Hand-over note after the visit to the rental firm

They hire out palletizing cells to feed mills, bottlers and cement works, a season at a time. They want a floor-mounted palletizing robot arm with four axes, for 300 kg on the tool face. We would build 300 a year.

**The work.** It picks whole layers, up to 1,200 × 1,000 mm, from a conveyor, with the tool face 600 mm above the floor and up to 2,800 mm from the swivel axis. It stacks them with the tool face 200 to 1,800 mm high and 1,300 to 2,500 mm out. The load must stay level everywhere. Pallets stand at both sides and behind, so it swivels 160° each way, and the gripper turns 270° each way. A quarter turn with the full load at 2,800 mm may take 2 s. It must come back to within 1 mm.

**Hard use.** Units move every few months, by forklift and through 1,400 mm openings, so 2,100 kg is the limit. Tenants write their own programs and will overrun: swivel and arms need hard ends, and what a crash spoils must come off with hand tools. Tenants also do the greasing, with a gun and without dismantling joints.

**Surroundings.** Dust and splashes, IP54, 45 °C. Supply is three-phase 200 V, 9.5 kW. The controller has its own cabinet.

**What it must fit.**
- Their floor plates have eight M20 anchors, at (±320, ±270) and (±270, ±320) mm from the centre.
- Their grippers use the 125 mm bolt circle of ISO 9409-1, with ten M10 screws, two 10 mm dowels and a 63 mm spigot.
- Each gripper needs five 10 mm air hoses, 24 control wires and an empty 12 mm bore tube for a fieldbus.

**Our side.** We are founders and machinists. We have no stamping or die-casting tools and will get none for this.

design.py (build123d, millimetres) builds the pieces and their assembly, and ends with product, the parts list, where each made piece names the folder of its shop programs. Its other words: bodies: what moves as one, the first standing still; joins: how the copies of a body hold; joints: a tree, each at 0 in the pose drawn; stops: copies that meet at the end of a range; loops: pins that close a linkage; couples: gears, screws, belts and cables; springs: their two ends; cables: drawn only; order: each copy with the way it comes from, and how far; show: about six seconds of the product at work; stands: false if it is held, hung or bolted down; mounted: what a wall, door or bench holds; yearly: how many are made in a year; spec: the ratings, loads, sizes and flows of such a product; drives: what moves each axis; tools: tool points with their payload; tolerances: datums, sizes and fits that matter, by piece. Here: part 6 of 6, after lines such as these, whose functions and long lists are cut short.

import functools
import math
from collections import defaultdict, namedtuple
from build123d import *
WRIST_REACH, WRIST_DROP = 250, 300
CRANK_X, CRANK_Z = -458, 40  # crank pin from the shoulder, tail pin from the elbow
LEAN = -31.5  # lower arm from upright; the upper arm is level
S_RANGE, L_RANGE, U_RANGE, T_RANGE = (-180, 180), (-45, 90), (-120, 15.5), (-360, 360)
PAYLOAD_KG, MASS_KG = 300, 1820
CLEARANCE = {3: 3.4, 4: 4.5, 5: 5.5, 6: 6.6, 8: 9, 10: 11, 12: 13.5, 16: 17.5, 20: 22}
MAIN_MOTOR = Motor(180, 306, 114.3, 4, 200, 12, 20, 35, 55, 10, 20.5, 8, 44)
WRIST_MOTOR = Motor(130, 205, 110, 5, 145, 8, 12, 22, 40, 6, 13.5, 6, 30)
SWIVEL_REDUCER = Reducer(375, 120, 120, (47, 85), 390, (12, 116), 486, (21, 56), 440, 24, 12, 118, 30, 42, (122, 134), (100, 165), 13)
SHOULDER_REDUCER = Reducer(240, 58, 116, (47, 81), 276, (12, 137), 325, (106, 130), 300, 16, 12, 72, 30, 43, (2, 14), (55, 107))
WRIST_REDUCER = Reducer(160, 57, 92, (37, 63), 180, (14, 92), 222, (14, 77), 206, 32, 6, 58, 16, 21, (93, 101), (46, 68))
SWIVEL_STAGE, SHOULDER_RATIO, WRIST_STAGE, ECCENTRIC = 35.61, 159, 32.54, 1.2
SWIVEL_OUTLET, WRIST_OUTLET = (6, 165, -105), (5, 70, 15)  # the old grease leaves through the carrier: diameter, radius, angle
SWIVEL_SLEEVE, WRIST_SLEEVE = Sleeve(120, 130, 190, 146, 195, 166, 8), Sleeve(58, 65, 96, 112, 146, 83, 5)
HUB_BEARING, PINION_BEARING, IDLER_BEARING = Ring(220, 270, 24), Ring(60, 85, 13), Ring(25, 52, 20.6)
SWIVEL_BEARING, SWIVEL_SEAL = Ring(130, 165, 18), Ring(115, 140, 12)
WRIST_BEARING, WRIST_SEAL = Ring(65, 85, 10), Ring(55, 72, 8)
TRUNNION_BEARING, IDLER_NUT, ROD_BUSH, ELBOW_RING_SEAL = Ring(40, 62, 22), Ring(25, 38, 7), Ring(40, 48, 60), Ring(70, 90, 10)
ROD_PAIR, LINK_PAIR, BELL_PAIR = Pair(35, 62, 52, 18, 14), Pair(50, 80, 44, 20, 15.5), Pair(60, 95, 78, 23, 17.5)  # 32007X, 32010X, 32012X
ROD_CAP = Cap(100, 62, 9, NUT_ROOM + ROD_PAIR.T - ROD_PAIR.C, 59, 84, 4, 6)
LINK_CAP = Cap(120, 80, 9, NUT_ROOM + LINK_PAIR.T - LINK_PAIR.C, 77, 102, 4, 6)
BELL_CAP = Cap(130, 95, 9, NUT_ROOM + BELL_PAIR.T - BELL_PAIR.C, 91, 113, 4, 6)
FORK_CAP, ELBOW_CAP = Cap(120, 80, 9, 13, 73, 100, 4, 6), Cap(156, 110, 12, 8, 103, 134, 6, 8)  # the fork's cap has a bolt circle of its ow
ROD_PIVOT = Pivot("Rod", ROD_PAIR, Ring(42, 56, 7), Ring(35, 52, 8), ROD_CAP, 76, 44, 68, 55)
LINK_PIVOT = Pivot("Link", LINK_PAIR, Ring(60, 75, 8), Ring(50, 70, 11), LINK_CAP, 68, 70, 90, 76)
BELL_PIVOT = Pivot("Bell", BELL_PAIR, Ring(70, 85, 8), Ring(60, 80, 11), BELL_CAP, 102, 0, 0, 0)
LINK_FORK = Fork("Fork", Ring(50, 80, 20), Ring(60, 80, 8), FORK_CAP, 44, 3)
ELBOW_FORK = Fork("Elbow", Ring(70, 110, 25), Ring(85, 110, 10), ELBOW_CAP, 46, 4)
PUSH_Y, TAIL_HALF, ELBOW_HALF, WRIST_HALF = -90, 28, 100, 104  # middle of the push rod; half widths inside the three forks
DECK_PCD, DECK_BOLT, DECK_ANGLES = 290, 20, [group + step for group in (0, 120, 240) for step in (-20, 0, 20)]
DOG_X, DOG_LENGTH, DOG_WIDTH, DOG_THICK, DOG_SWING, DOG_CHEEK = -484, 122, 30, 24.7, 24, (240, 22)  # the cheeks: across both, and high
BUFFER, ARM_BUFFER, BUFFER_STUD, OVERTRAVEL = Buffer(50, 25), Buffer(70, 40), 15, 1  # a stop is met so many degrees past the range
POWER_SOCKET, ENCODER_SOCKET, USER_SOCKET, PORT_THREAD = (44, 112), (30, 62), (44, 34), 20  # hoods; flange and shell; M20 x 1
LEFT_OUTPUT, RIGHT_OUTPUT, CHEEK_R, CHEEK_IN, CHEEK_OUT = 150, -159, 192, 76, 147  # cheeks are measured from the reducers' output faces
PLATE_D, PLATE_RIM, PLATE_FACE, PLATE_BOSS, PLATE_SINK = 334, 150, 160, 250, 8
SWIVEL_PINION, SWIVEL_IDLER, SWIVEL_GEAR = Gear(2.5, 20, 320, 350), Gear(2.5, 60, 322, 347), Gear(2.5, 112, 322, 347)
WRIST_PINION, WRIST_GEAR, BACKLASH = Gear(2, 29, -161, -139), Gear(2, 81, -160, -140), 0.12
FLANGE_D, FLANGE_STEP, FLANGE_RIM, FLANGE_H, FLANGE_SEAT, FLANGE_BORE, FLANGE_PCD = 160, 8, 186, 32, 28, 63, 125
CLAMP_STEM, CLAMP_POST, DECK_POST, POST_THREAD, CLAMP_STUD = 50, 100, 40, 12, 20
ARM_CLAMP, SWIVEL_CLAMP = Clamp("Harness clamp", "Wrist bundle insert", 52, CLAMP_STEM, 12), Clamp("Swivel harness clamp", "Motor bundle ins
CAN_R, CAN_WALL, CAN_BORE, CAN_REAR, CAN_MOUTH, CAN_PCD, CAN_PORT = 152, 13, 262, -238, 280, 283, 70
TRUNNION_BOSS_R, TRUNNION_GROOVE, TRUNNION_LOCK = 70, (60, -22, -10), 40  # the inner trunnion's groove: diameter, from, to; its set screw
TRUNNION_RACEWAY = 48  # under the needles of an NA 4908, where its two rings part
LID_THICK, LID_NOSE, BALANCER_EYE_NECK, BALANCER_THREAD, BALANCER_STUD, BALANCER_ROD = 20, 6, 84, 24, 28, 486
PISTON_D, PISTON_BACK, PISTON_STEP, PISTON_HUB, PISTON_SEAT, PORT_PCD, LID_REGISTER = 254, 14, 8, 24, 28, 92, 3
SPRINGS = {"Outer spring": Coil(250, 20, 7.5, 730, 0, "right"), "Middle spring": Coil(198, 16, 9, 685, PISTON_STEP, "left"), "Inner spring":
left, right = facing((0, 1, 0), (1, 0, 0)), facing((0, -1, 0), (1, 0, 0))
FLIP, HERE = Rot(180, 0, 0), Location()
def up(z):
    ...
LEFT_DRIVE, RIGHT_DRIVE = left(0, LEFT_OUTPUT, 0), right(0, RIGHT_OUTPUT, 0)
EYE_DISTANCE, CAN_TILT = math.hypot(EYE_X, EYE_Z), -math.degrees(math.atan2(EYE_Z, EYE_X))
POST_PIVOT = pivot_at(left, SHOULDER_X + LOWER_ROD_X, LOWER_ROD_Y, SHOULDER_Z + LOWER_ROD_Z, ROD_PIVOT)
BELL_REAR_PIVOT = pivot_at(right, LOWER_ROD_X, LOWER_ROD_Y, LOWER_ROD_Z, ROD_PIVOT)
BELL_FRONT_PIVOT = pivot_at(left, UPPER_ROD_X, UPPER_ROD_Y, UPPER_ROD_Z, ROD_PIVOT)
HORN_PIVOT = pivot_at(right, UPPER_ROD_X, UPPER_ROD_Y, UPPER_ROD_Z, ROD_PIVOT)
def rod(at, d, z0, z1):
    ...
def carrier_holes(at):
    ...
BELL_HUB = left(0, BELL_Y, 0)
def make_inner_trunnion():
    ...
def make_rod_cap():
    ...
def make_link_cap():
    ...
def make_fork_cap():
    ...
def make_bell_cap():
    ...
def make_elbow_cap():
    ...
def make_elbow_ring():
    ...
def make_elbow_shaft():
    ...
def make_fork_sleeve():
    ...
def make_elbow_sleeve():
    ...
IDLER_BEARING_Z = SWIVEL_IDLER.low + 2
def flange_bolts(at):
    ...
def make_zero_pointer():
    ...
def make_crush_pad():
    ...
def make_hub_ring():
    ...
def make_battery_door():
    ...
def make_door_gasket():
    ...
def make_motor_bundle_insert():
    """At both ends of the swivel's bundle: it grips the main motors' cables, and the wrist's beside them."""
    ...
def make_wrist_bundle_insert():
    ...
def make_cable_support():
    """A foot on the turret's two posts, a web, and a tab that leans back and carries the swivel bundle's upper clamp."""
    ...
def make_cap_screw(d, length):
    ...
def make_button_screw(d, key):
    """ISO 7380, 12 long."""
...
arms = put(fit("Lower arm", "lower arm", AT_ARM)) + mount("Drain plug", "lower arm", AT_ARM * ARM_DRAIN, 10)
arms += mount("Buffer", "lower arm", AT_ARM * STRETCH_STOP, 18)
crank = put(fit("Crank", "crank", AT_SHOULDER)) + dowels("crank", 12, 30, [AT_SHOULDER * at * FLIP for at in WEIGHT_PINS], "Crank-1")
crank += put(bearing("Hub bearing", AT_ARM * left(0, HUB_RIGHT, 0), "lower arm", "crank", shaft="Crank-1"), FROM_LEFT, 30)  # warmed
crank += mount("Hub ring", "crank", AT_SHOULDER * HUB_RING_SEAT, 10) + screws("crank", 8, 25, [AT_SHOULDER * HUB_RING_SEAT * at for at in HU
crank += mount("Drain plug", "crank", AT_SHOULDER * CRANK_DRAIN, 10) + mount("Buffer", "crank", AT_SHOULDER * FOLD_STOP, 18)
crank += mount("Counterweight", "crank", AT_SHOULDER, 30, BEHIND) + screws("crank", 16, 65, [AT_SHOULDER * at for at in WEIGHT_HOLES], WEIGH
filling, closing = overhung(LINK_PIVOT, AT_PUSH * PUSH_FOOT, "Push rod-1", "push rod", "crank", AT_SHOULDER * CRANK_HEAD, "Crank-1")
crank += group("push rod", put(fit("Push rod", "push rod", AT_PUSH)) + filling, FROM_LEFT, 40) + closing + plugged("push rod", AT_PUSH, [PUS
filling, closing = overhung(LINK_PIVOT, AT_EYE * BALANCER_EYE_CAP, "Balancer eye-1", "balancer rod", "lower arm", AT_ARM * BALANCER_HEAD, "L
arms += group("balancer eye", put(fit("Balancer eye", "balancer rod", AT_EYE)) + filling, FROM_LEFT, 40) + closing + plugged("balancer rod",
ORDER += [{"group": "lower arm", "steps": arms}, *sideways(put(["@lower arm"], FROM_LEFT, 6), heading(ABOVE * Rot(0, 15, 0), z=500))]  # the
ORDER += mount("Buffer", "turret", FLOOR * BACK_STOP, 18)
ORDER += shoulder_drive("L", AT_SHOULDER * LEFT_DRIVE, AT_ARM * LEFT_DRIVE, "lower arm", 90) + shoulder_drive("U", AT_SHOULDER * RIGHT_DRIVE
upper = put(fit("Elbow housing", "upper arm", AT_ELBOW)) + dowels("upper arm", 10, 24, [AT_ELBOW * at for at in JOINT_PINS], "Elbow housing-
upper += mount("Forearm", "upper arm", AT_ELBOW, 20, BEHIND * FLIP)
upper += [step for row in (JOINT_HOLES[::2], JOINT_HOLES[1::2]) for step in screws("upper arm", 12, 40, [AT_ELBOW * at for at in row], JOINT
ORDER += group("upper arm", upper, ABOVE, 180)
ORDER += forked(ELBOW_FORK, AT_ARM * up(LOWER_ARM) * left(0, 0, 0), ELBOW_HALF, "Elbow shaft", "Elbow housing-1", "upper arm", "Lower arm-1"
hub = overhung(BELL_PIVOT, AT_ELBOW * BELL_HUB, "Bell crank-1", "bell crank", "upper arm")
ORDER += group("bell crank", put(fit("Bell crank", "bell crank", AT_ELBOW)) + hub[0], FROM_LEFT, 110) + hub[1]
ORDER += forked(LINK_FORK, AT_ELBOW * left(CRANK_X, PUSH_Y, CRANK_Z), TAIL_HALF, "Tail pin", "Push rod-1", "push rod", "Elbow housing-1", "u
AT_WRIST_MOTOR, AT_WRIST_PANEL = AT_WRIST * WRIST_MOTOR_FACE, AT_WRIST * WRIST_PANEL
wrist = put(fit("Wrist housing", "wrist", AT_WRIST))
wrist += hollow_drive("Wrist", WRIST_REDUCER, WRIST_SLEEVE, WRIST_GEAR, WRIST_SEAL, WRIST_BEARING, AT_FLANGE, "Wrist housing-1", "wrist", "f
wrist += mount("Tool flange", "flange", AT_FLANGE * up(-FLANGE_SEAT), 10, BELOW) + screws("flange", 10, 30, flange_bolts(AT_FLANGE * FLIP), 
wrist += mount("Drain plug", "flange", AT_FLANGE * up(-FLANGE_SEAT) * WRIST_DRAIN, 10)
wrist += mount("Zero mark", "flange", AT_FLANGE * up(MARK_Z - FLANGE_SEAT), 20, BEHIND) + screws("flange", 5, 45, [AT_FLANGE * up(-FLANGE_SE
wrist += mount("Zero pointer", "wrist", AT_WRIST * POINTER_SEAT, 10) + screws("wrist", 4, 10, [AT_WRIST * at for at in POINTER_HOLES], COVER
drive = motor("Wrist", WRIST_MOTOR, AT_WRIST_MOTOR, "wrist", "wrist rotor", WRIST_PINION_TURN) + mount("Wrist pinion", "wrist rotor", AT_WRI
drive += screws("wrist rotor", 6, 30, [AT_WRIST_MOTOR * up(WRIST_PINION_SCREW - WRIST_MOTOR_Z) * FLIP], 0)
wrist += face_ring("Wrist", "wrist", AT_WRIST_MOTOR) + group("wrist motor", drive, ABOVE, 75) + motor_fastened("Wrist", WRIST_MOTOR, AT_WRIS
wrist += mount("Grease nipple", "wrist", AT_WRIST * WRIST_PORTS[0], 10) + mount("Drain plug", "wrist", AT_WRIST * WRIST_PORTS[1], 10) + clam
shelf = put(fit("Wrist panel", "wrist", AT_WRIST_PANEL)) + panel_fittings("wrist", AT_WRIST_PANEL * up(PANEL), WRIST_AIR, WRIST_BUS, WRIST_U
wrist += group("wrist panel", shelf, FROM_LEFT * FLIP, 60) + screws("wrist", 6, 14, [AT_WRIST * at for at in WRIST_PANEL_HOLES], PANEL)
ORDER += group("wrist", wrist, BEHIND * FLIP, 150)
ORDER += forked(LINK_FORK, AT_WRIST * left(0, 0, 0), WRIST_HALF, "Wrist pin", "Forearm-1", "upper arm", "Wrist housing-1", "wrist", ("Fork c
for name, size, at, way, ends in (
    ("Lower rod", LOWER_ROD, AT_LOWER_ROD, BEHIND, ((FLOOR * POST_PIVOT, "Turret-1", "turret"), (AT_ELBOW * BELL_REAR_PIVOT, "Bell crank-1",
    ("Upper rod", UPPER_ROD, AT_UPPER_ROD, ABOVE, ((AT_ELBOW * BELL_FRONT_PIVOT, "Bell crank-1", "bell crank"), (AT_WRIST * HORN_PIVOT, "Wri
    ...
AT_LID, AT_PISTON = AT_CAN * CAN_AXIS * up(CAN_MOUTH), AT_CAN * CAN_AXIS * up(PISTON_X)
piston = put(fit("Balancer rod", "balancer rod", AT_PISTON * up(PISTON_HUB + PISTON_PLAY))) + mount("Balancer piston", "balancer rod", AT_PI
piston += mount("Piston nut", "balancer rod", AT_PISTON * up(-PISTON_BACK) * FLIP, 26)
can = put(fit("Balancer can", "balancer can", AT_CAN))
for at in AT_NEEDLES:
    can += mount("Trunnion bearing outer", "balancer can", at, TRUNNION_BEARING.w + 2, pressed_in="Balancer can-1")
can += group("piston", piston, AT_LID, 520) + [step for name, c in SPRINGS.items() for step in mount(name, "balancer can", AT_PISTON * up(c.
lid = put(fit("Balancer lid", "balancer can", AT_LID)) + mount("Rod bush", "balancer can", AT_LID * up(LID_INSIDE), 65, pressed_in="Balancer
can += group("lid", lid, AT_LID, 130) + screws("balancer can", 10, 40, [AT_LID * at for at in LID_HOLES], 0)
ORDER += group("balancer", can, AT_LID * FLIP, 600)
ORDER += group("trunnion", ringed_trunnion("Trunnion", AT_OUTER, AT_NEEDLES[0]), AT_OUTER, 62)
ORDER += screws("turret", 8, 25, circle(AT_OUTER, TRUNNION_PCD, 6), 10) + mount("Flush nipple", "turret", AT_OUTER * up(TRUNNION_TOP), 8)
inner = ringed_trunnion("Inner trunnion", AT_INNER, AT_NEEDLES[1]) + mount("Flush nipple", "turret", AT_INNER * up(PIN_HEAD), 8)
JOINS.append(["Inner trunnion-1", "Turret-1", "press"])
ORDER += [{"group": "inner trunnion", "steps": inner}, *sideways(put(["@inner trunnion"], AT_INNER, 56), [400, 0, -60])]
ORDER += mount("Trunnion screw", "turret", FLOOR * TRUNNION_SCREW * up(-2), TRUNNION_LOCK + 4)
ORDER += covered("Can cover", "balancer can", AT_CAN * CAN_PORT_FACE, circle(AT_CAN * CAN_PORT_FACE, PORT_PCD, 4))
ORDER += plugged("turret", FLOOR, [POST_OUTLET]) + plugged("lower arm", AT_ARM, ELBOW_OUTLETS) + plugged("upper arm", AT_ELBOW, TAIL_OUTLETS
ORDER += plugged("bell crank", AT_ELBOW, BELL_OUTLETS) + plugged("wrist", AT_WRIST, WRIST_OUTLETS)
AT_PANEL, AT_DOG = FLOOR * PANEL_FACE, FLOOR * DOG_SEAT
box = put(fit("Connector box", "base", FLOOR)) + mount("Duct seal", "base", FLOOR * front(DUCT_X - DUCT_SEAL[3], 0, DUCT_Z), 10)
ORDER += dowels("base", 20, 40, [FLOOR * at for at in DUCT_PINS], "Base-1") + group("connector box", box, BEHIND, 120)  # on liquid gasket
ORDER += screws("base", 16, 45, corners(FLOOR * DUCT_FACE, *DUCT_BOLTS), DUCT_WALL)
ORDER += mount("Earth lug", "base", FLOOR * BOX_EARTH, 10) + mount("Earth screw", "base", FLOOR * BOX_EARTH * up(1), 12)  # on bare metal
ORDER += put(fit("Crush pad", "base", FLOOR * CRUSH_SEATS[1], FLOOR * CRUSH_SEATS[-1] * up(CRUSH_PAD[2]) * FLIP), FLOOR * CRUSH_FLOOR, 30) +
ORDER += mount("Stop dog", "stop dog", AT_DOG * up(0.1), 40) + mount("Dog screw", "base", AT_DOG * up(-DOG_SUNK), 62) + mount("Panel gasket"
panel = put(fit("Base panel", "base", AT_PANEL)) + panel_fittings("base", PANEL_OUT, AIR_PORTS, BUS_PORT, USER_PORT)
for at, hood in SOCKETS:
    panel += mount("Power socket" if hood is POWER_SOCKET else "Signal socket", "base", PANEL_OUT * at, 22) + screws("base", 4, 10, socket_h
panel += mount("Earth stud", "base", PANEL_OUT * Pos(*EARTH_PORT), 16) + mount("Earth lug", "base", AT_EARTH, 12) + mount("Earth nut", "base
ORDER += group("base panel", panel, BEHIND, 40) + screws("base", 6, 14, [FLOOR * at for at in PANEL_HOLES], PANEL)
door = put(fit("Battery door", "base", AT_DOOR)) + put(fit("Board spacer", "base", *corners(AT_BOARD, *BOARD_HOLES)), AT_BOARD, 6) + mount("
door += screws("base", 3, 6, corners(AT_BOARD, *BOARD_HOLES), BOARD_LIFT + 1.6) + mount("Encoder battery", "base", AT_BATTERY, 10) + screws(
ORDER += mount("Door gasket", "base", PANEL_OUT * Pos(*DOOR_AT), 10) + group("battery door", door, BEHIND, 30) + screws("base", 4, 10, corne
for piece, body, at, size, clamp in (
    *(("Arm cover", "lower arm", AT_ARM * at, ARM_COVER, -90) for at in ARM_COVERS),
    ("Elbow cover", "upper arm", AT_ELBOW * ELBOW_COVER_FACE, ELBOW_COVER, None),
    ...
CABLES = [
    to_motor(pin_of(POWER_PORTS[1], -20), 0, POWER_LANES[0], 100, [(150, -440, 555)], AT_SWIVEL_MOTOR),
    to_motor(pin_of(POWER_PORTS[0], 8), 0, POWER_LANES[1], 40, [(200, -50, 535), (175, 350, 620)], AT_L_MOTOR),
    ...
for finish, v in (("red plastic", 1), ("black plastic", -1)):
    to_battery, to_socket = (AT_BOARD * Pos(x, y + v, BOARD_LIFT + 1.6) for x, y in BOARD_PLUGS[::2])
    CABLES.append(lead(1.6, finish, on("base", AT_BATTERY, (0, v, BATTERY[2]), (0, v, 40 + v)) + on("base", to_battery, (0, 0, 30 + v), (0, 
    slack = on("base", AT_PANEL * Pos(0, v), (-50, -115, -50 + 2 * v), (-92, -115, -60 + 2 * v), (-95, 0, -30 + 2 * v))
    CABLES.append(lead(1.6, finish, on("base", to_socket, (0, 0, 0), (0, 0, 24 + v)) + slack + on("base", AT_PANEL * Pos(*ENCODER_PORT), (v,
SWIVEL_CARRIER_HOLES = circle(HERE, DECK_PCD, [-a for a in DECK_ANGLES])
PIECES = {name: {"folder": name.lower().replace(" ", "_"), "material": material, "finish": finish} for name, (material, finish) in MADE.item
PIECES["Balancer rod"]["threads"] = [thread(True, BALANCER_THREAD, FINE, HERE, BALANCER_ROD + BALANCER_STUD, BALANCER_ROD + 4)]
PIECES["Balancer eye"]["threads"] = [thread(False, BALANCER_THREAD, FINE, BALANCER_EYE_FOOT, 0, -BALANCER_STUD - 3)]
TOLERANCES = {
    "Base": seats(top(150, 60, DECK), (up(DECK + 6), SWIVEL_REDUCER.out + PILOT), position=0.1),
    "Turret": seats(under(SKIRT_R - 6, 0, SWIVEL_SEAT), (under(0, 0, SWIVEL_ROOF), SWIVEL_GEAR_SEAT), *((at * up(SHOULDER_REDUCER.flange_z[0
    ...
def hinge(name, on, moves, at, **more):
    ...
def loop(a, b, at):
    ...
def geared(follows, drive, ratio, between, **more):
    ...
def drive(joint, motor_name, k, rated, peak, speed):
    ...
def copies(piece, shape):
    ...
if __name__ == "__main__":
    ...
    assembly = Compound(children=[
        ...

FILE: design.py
        *copies("Elbow shaft", make_elbow_shaft()),  # Elbow shaft
        *copies("Fork sleeve", make_fork_sleeve()),  # Fork sleeve
        *copies("Elbow sleeve", make_elbow_sleeve()),  # Elbow sleeve
        *copies("Rod cap", make_rod_cap()),  # Rod cap
        *copies("Link cap", make_link_cap()),  # Link cap
        *copies("Bell cap", make_bell_cap()),  # Bell cap
        *copies("Elbow cap", make_elbow_cap()),  # Elbow cap
        *copies("Elbow ring", make_elbow_ring()),  # Elbow ring
        *copies("Inner trunnion", make_inner_trunnion()),  # Inner trunnion
        *copies("Battery door", make_battery_door()),  # Battery door
        *copies("Door gasket", make_door_gasket()),  # Door gasket
        *copies("Fork cap", make_fork_cap()),  # Fork cap
        *copies("Hub ring", make_hub_ring()),  # Hub ring
        *copies("Crush pad", make_crush_pad()),  # Crush pad
        *copies("Cable support", make_cable_support()),  # Cable support
        *copies("Motor bundle insert", make_motor_bundle_insert()),  # Motor bundle insert
        *copies("Wrist bundle insert", make_wrist_bundle_insert()),  # Wrist bundle insert
        *copies("Zero pointer", make_zero_pointer()),  # Zero pointer
        *copies("Main motor frame", make_motor_frame(MAIN_MOTOR)),  # Main motor frame
        *copies("Main motor stator", make_motor_stator(MAIN_MOTOR)),  # Main motor stator
        *copies("Main motor rotor", make_motor_rotor(MAIN_MOTOR)),  # Main motor rotor
        *copies("Main motor bearing", make_motor_bearing(MAIN_MOTOR)),  # Main motor bearing
        *copies("Main motor brake", make_motor_brake(MAIN_MOTOR)),  # Main motor brake
        *copies("Main motor encoder", make_motor_encoder(MAIN_MOTOR)),  # Main motor encoder
        *copies("Main motor O-ring", make_face_ring(MAIN_MOTOR)),  # Main motor O-ring
        *copies("Wrist motor frame", make_motor_frame(WRIST_MOTOR)),  # Wrist motor frame
        *copies("Wrist motor stator", make_motor_stator(WRIST_MOTOR)),  # Wrist motor stator
        *copies("Wrist motor rotor", make_motor_rotor(WRIST_MOTOR)),  # Wrist motor rotor
        *copies("Wrist motor bearing", make_motor_bearing(WRIST_MOTOR)),  # Wrist motor bearing
        *copies("Wrist motor brake", make_motor_brake(WRIST_MOTOR)),  # Wrist motor brake
        *copies("Wrist motor encoder", make_motor_encoder(WRIST_MOTOR)),  # Wrist motor encoder
        *copies("Wrist motor O-ring", make_face_ring(WRIST_MOTOR)),  # Wrist motor O-ring
        *copies("Swivel reducer case", make_reducer_case(SWIVEL_REDUCER)),  # Swivel reducer case
        *copies("Swivel reducer bearing", make_reducer_bearing(SWIVEL_REDUCER)),  # Swivel reducer bearing
        *copies("Swivel reducer disc", make_reducer_disc(SWIVEL_REDUCER)),  # Swivel reducer disc
        *copies("Swivel reducer crankshaft", make_reducer_crankshaft(SWIVEL_REDUCER)),  # Swivel reducer crankshaft
        *copies("Swivel reducer carrier", make_reducer_carrier(SWIVEL_REDUCER, [*(rod(at, DECK_BOLT, 0, 34) for at in SWIVEL_CARRIER_HOLES), outlet_port(SWIVEL_REDUCER, SWIVEL_OUTLET)], SWIVEL_SEAL)),  # Swivel reducer carrier
        *copies("Swivel reducer input", make_input_sleeve(SWIVEL_REDUCER, SWIVEL_SLEEVE)),  # Swivel reducer input
        *copies("Swivel O-ring", make_o_ring(SWIVEL_REDUCER.pilot)),  # Swivel O-ring
        *copies("Shoulder reducer case", make_reducer_case(SHOULDER_REDUCER)),  # Shoulder reducer case
        *copies("Shoulder reducer bearing", make_reducer_bearing(SHOULDER_REDUCER)),  # Shoulder reducer bearing
        *copies("Shoulder reducer disc", make_reducer_disc(SHOULDER_REDUCER)),  # Shoulder reducer disc
        *copies("Shoulder reducer crankshaft", make_reducer_crankshaft(SHOULDER_REDUCER)),  # Shoulder reducer crankshaft
        *copies("Shoulder reducer carrier", make_reducer_carrier(SHOULDER_REDUCER, [rod(at, CLEARANCE[16], 0, SHOULDER_REDUCER.height) for at in carrier_holes(HERE)])),  # Shoulder reducer carrier
        *copies("Shoulder reducer input", make_input_gear()),  # Shoulder reducer input
        *copies("Shoulder O-ring", make_o_ring(SHOULDER_REDUCER.pilot)),  # Shoulder O-ring
        *copies("Wrist reducer case", make_reducer_case(WRIST_REDUCER)),  # Wrist reducer case
        *copies("Wrist reducer bearing", make_reducer_bearing(WRIST_REDUCER)),  # Wrist reducer bearing
        *copies("Wrist reducer disc", make_reducer_disc(WRIST_REDUCER)),  # Wrist reducer disc
        *copies("Wrist reducer crankshaft", make_reducer_crankshaft(WRIST_REDUCER)),  # Wrist reducer crankshaft
        *copies("Wrist reducer carrier", make_reducer_carrier(WRIST_REDUCER, [*(rod(at, 10, 0, 18) for at in flange_bolts(HERE)), outlet_port(WRIST_REDUCER, WRIST_OUTLET)], WRIST_SEAL)),  # Wrist reducer carrier
        *copies("Wrist reducer input", make_input_sleeve(WRIST_REDUCER, WRIST_SLEEVE)),  # Wrist reducer input
        *copies("Wrist O-ring", make_o_ring(WRIST_REDUCER.pilot)),  # Wrist O-ring
        *copies("Swivel gear bearing outer", make_outer_ring(SWIVEL_BEARING)),  # Swivel gear bearing outer
        *copies("Swivel gear bearing inner", make_inner_ring(SWIVEL_BEARING)),  # Swivel gear bearing inner
        *copies("Wrist gear bearing outer", make_outer_ring(WRIST_BEARING)),  # Wrist gear bearing outer
        *copies("Wrist gear bearing inner", make_inner_ring(WRIST_BEARING)),  # Wrist gear bearing inner
        *copies("Idler bearing outer", make_outer_ring(IDLER_BEARING)),  # Idler bearing outer
        *copies("Idler bearing inner", make_inner_ring(IDLER_BEARING)),  # Idler bearing inner
        *copies("Pinion bearing outer", make_outer_ring(PINION_BEARING)),  # Pinion bearing outer
        *copies("Pinion bearing inner", make_inner_ring(PINION_BEARING)),  # Pinion bearing inner
        *copies("Hub bearing outer", make_outer_ring(HUB_BEARING)),  # Hub bearing outer
        *copies("Hub bearing inner", make_inner_ring(HUB_BEARING)),  # Hub bearing inner
        *copies("Trunnion bearing outer", make_needle_outer(TRUNNION_BEARING, TRUNNION_RACEWAY)),  # Trunnion bearing outer
        *copies("Trunnion bearing inner", make_needle_inner(TRUNNION_BEARING, TRUNNION_RACEWAY)),  # Trunnion bearing inner
        *copies("Rod bearing outer", make_pair_outer(ROD_PAIR)),  # Rod bearing outer
        *copies("Rod bearing inner", make_pair_inner(ROD_PAIR)),  # Rod bearing inner
        *copies("Rod seal", make_lip_seal(ROD_PIVOT.seal)),  # Rod seal
        *copies("Rod nut", make_bearing_nut(ROD_PIVOT.nut)),  # Rod nut
        *copies("Link bearing outer", make_pair_outer(LINK_PAIR)),  # Link bearing outer
        *copies("Link bearing inner", make_pair_inner(LINK_PAIR)),  # Link bearing inner
        *copies("Link seal", make_lip_seal(LINK_PIVOT.seal)),  # Link seal
        *copies("Link nut", make_bearing_nut(LINK_PIVOT.nut)),  # Link nut
        *copies("Bell bearing outer", make_pair_outer(BELL_PAIR)),  # Bell bearing outer
        *copies("Bell bearing inner", make_pair_inner(BELL_PAIR)),  # Bell bearing inner
        *copies("Bell seal", make_lip_seal(BELL_PIVOT.seal)),  # Bell seal
        *copies("Bell nut", make_bearing_nut(BELL_PIVOT.nut)),  # Bell nut
        *copies("Fork bearing cup", make_cup(LINK_FORK.bearing)),  # Fork bearing cup
        *copies("Fork bearing cone", make_cone(LINK_FORK.bearing)),  # Fork bearing cone
        *copies("Fork seal", make_lip_seal(LINK_FORK.seal)),  # Fork seal
        *copies("Elbow bearing cup", make_cup(ELBOW_FORK.bearing)),  # Elbow bearing cup
        *copies("Elbow bearing cone", make_cone(ELBOW_FORK.bearing)),  # Elbow bearing cone
        *copies("Elbow seal", make_lip_seal(ELBOW_FORK.seal)),  # Elbow seal
        *copies("Swivel tube seal", make_lip_seal(SWIVEL_SEAL)),  # Swivel tube seal
        *copies("Wrist tube seal", make_lip_seal(WRIST_SEAL)),  # Wrist tube seal
        *copies("Elbow ring seal", make_lip_seal(ELBOW_RING_SEAL)),  # Elbow ring seal
        *copies("Idler nut", make_bearing_nut(IDLER_NUT)),  # Idler nut
        *copies("Rod bush", make_plain_ring(ROD_BUSH.d, ROD_BUSH.D, 0, ROD_BUSH.w)),  # Rod bush
        *copies("Power socket", make_harness_socket(POWER_SOCKET)),  # Power socket
        *copies("Signal socket", make_harness_socket(ENCODER_SOCKET)),  # Signal socket
        *copies("Buffer", make_buffer(BUFFER)),  # Buffer
        *copies("Arm buffer", make_buffer(ARM_BUFFER)),  # Arm buffer
        *copies("Dog screw", make_shoulder_screw()),  # Dog screw
        *copies("Fieldbus gland", make_tube_gland()),  # Fieldbus gland
        *copies("Encoder battery", make_battery()),  # Encoder battery
        *copies("Cover screw", make_button_screw(6, 4)),  # Cover screw
        *copies("Clamp screw", make_button_screw(8, 5)),  # Clamp screw
        *copies("Earth stud", make_cap_screw(6, 14)),  # Earth stud
        *copies("Earth screw", make_cap_screw(6, 10)),  # Earth screw
        *copies("Earth nut", make_nut(6, 10, 5.2)),  # Earth nut
        *copies("Bulkhead nut", make_nut(PORT_THREAD, 24, 6)),  # Bulkhead nut
        *copies("Piston nut", make_nut(BALANCER_THREAD, 36, 19)),  # Piston nut
        *copies("Shim 62", make_shim(ROD_CAP)),  # Shim 62
        *copies("Shim 80", make_shim(LINK_CAP)),  # Shim 80
        *copies("Shim 95", make_shim(BELL_CAP)),  # Shim 95
        *copies("Fork shim", make_shim(FORK_CAP)),  # Fork shim
        *copies("Shim 110", make_shim(ELBOW_CAP)),  # Shim 110
        *copies("Main power plug", make_power_plug(MAIN_MOTOR)),  # Main power plug
        *copies("Wrist power plug", make_power_plug(WRIST_MOTOR)),  # Wrist power plug
        *copies("Encoder plug", make_encoder_plug()),  # Encoder plug
        *copies("Grease nipple", make_grease_nipple()),  # Grease nipple
        *copies("Flush nipple", make_flush_nipple()),  # Flush nipple
        *copies("Drain plug", make_drain_plug()),  # Drain plug
        *copies("Air union", make_air_union()),  # Air union
        *copies("Air plug", make_air_plug()),  # Air plug
        *copies("User connector", make_user_connector()),  # User connector
        *copies("Board spacer", make_board_spacer()),  # Board spacer
        *copies("Earth lug", make_earth_lug()),  # Earth lug
        *copies("Fan", make_fan()),  # Fan
        *copies("Fan guard", make_fan_guard()),  # Fan guard
        *copies("Harness clamp", make_harness_clamp(ARM_CLAMP)),  # Harness clamp
        *copies("Swivel harness clamp", make_harness_clamp(SWIVEL_CLAMP)),  # Swivel harness clamp
        *copies("Clamp post", make_clamp_post(CLAMP_POST)),  # Clamp post
        *copies("Deck post", make_clamp_post(DECK_POST)),  # Deck post
        *copies("Support nut", make_nut(8, 13, 6.8)),  # Support nut
        *copies("Clamp stud", make_set_screw(CLAMP_STUD)),  # Clamp stud
        *copies("Trunnion screw", make_set_screw(TRUNNION_LOCK)),  # Trunnion screw
        *copies("Dowel 10x24", make_dowel(10, 24)),  # Dowel 10x24
        *copies("Dowel 12x30", make_dowel(12, 30)),  # Dowel 12x30
        *copies("Dowel 20x40", make_dowel(20, 40)),  # Dowel 20x40
        *copies("Screw M3x6", make_cap_screw(3, 6)),  # Screw M3x6
        *copies("Screw M4x8", make_cap_screw(4, 8)),  # Screw M4x8
        *copies("Screw M4x10", make_cap_screw(4, 10)),  # Screw M4x10
        *copies("Screw M4x12", make_cap_screw(4, 12)),  # Screw M4x12
        *copies("Screw M5x20, thread lock", make_cap_screw(5, 20)),  # Screw M5x20, thread lock
        *copies("Screw M5x45, thread lock", make_cap_screw(5, 45)),  # Screw M5x45, thread lock
        *copies("Screw M6x12, thread lock", make_cap_screw(6, 12)),  # Screw M6x12, thread lock
        *copies("Screw M6x14, thread lock", make_cap_screw(6, 14)),  # Screw M6x14, thread lock
        *copies("Screw M6x16, thread lock", make_cap_screw(6, 16)),  # Screw M6x16, thread lock
        *copies("Screw M6x20, thread lock", make_cap_screw(6, 20)),  # Screw M6x20, thread lock
        *copies("Screw M6x30, thread lock", make_cap_screw(6, 30)),  # Screw M6x30, thread lock
        *copies("Screw M6x75, thread lock", make_cap_screw(6, 75)),  # Screw M6x75, thread lock
        *copies("Screw M8x20, thread lock", make_cap_screw(8, 20)),  # Screw M8x20, thread lock
        *copies("Screw M8x25, thread lock", make_cap_screw(8, 25)),  # Screw M8x25, thread lock
        *copies("Screw M8x30, thread lock", make_cap_screw(8, 30)),  # Screw M8x30, thread lock
        *copies("Screw M8x80, thread lock", make_cap_screw(8, 80)),  # Screw M8x80, thread lock
        *copies("Screw M10x30, thread lock", make_cap_screw(10, 30)),  # Screw M10x30, thread lock
        *copies("Screw M10x40, thread lock", make_cap_screw(10, 40)),  # Screw M10x40, thread lock
        *copies("Screw M12x40, thread lock", make_cap_screw(12, 40)),  # Screw M12x40, thread lock
        *copies("Screw M12x45, thread lock", make_cap_screw(12, 45)),  # Screw M12x45, thread lock
        *copies("Screw M12x60, thread lock", make_cap_screw(12, 60)),  # Screw M12x60, thread lock
        *copies("Screw M16x45, thread lock", make_cap_screw(16, 45)),  # Screw M16x45, thread lock
        *copies("Screw M16x65, thread lock", make_cap_screw(16, 65)),  # Screw M16x65, thread lock
        *copies("Screw M16x140, thread lock", make_cap_screw(16, 140)),  # Screw M16x140, thread lock
        *copies("Screw M20x60, thread lock", make_cap_screw(20, 60)),  # Screw M20x60, thread lock
    ])

PIN = left(0, 0, 0)
product = {
    "name": "Palletizing robot arm, four axes, 300 kg",
    "yearly": 300,
    "pieces": PIECES,
    "bodies": dict(BODIES),
    "joins": JOINS,

    "joints": [
        hinge("S", "base", "turret", AT_SWIVEL, range=S_RANGE),
        # The controller keeps the angle between the two arms within ARM_ANGLE. Buffers stand a degree past both ends of that angle, both ends
        # of L and the upper end of U; the crank's finger ends U below. They hold a drive's peak torque; after a crash at speed they are renewed.
        hinge("L", "turret", "lower arm", AT_SHOULDER * left(0, LEFT_OUTPUT, 0), range=[a - LEAN for a in L_RANGE], after={"U": -17}),
        hinge("U", "turret", "crank", AT_SHOULDER * RIGHT_DRIVE, range=U_RANGE, after={"L": 58 - LEAN}),
        hinge("elbow", "lower arm", "upper arm", AT_ELBOW * PIN),
        hinge("wrist pivot", "upper arm", "wrist", AT_WRIST * PIN),
        hinge("T", "wrist", "flange", AT_FLANGE, range=T_RANGE),
        hinge("crank pin", "crank", "push rod", AT_PUSH * left(0, PUSH_Y, 0)),
        hinge("bell pivot", "upper arm", "bell crank", AT_ELBOW * BELL_HUB * up(-BELL_PIVOT.housing / 2)),
        hinge("lower rod pin", "turret", "lower rod", FLOOR * POST_PIVOT * up(-ROD_PIVOT.housing / 2)),
        hinge("upper rod pin", "bell crank", "upper rod", AT_ELBOW * BELL_FRONT_PIVOT * up(-ROD_PIVOT.housing / 2)),
        hinge("trunnions", "turret", "balancer can", AT_CAN * PIN),
        # the rod has no stop of its own: the lower arm sets its travel, which stays inside this range
        {"name": "balancer stroke", "type": "slide", "on": "balancer can", "moves": "balancer rod", "at": point(AT_LID), "axis": heading(AT_LID), "range": [CAN_MOUTH + LID_THICK + LID_NOSE + BALANCER_EYE_NECK - EYE_DISTANCE, 641 - EYE_DISTANCE]},
        hinge("swivel centre gear", "turret", "swivel centre gear", AT_SWIVEL * up(SWIVEL_SLEEVE.top)),
        hinge("swivel idler", "turret", "swivel idler", AT_IDLER * up(IDLER_BEARING_Z)),
        hinge("swivel rotor", "turret", "swivel rotor", AT_SWIVEL_MOTOR),
        hinge("L rotor", "turret", "L rotor", AT_SHOULDER * LEFT_DRIVE * up(PLATE_FACE)),
        hinge("U rotor", "turret", "U rotor", AT_SHOULDER * RIGHT_DRIVE * up(PLATE_FACE)),
        hinge("wrist centre gear", "wrist", "wrist centre gear", AT_FLANGE * up(WRIST_SLEEVE.top)),
        hinge("wrist rotor", "wrist", "wrist rotor", AT_WRIST_MOTOR),
        hinge("stop dog", "base", "stop dog", AT_DOG, range=[-DOG_SWING, DOG_SWING], holds_by="load"),
    ],
    "loops": [
        loop("push rod", "upper arm", AT_ELBOW * left(CRANK_X, PUSH_Y, CRANK_Z)),
        loop("lower rod", "bell crank", AT_ELBOW * BELL_REAR_PIVOT * up(-ROD_PIVOT.housing / 2)),
        loop("upper rod", "wrist", AT_WRIST * HORN_PIVOT * up(-ROD_PIVOT.housing / 2)),
        loop("balancer rod", "lower arm", AT_EYE * PIN),
    ],
    "couples": [
        geared("swivel centre gear", "S", -SWIVEL_STAGE, ["Swivel reducer input-1", "Swivel reducer crankshaft-1"], unit=True),
        geared("swivel idler", "swivel centre gear", -SWIVEL_GEAR.teeth / SWIVEL_IDLER.teeth, ["Swivel idler-1", "Swivel centre gear-1"]),
        geared("swivel rotor", "swivel idler", -SWIVEL_IDLER.teeth / SWIVEL_PINION.teeth, ["Swivel pinion-1", "Swivel idler-1"]),
        geared("L rotor", "L", SHOULDER_RATIO, ["Shoulder reducer input-1", "Shoulder reducer crankshaft-1"], unit=True),
        geared("U rotor", "U", SHOULDER_RATIO, ["Shoulder reducer input-2", "Shoulder reducer crankshaft-4"], unit=True),
        geared("wrist centre gear", "T", WRIST_STAGE, ["Wrist reducer input-1", "Wrist reducer crankshaft-1"], unit=True),
        geared("wrist rotor", "wrist centre gear", -WRIST_GEAR.teeth / WRIST_PINION.teeth, ["Wrist pinion-1", "Wrist centre gear-1"]),
    ],
    "stops": [
        {"joint": "stop dog", "at": DOG_SWING, "between": ["Stop dog-1", "Crush pad-1"]},
        {"joint": "stop dog", "at": -DOG_SWING, "between": ["Stop dog-1", "Crush pad-2"]},
    ],
    "springs": [{"copy": f"{name}-1", "from": ["balancer can", point(AT_LID, z=-LID_REGISTER - c.seat)], "to": ["balancer rod", point(AT_PISTON, z=c.seat)]} for name, c in SPRINGS.items()],
    # Motor torque x ratio x 0.85, or the reducer's rating where that is lower. At full reach the balancer takes nearly half of the torque off L.
    # The motors give their rated torque to 1500 rpm, and reach the top speeds in their intermittent zone.
    "drives": [drive("S", "Main", 1, 4900, 12250, 90), drive("L", "Main", 2, 4730, 11890, 100), drive("U", "Main", 3, 4730, 11890, 110), drive("T", "Wrist", 1, 490, 1225, 195)],
    "tools": [{"on": "Tool flange-1", "at": point(AT_WRIST, WRIST_REACH, 0, -WRIST_DROP), "payload_kg": PAYLOAD_KG}],
    # The controller stands in a cabinet of its own; everything comes in at the base panel.
    # Motor rail: four servo drives, three phases 200 V; 42 A rated and 110 A peak to each of S, L and U (4 x 10 mm2), 11 A and 28 A to T (4 x 1.5 mm2).
    #   One power socket takes L and T, the other S, U and the fan. All leads are torsion cables for 360 degrees a metre, in ETFE for 150 C.
    #   The cabinet's breakers and the drives' overload trips protect them.
    # Brake rail: 24 V, 1 A a brake, from the controller's brake relays, in a pair within each motor cable. The stop buttons at cabinet
    #   and pendant open the motor contactors and the brake relays, and the springs set all four brakes.
    # Encoder rail: 5 V, 0.2 A each, with the serial pair, from each drive through the signal socket; 3.6 V, 20 uA each from the fused battery board.
    # Fan rail: 24 V, 0.25 A through its power socket to the swivel motor's fan. Earth: from the power sockets to the panel's stud, to the box, and to each motor.
    # Passed through to the wrist panel: the user's 24 wires (24 V, 3 A each), five air hoses (10 bar) and an empty tube for a fieldbus.
    # In order: power S, L, U, T; encoders S, L, U, T; user; fieldbus tube; air; fan; earth to panel and box;
    #   then plus and minus from battery to board and from board to signal socket.
    "cables": CABLES,
    "order": ORDER,
    "show": [
        {"move": {"L": 62, "U": -38}, "seconds": 1.2},
        {"move": {"L": 25, "U": -5, "S": 40, "T": 45}, "seconds": 1.2},
        {"move": {"L": 70, "U": -25, "S": 90, "T": 180}, "seconds": 1.4},
        {"move": {"L": 85, "U": -48}, "seconds": 0.7},
        {"move": {"L": 30, "U": -8, "S": 50, "T": 90}, "seconds": 1.2},
        {"move": {"L": 0, "U": 0, "S": 0, "T": 0}, "seconds": 1.3},
    ],
    "tolerances": TOLERANCES,
    "stands": False,
    "mounted": ["Base-1"],
    "spec": {"grams": MASS_KG * 1000, "volts": 200, "watts": 9500, "ip": 54, "ambient": 45, "mates": [["Tool flange-1", f"PCD {FLANGE_PCD}"]]},
}
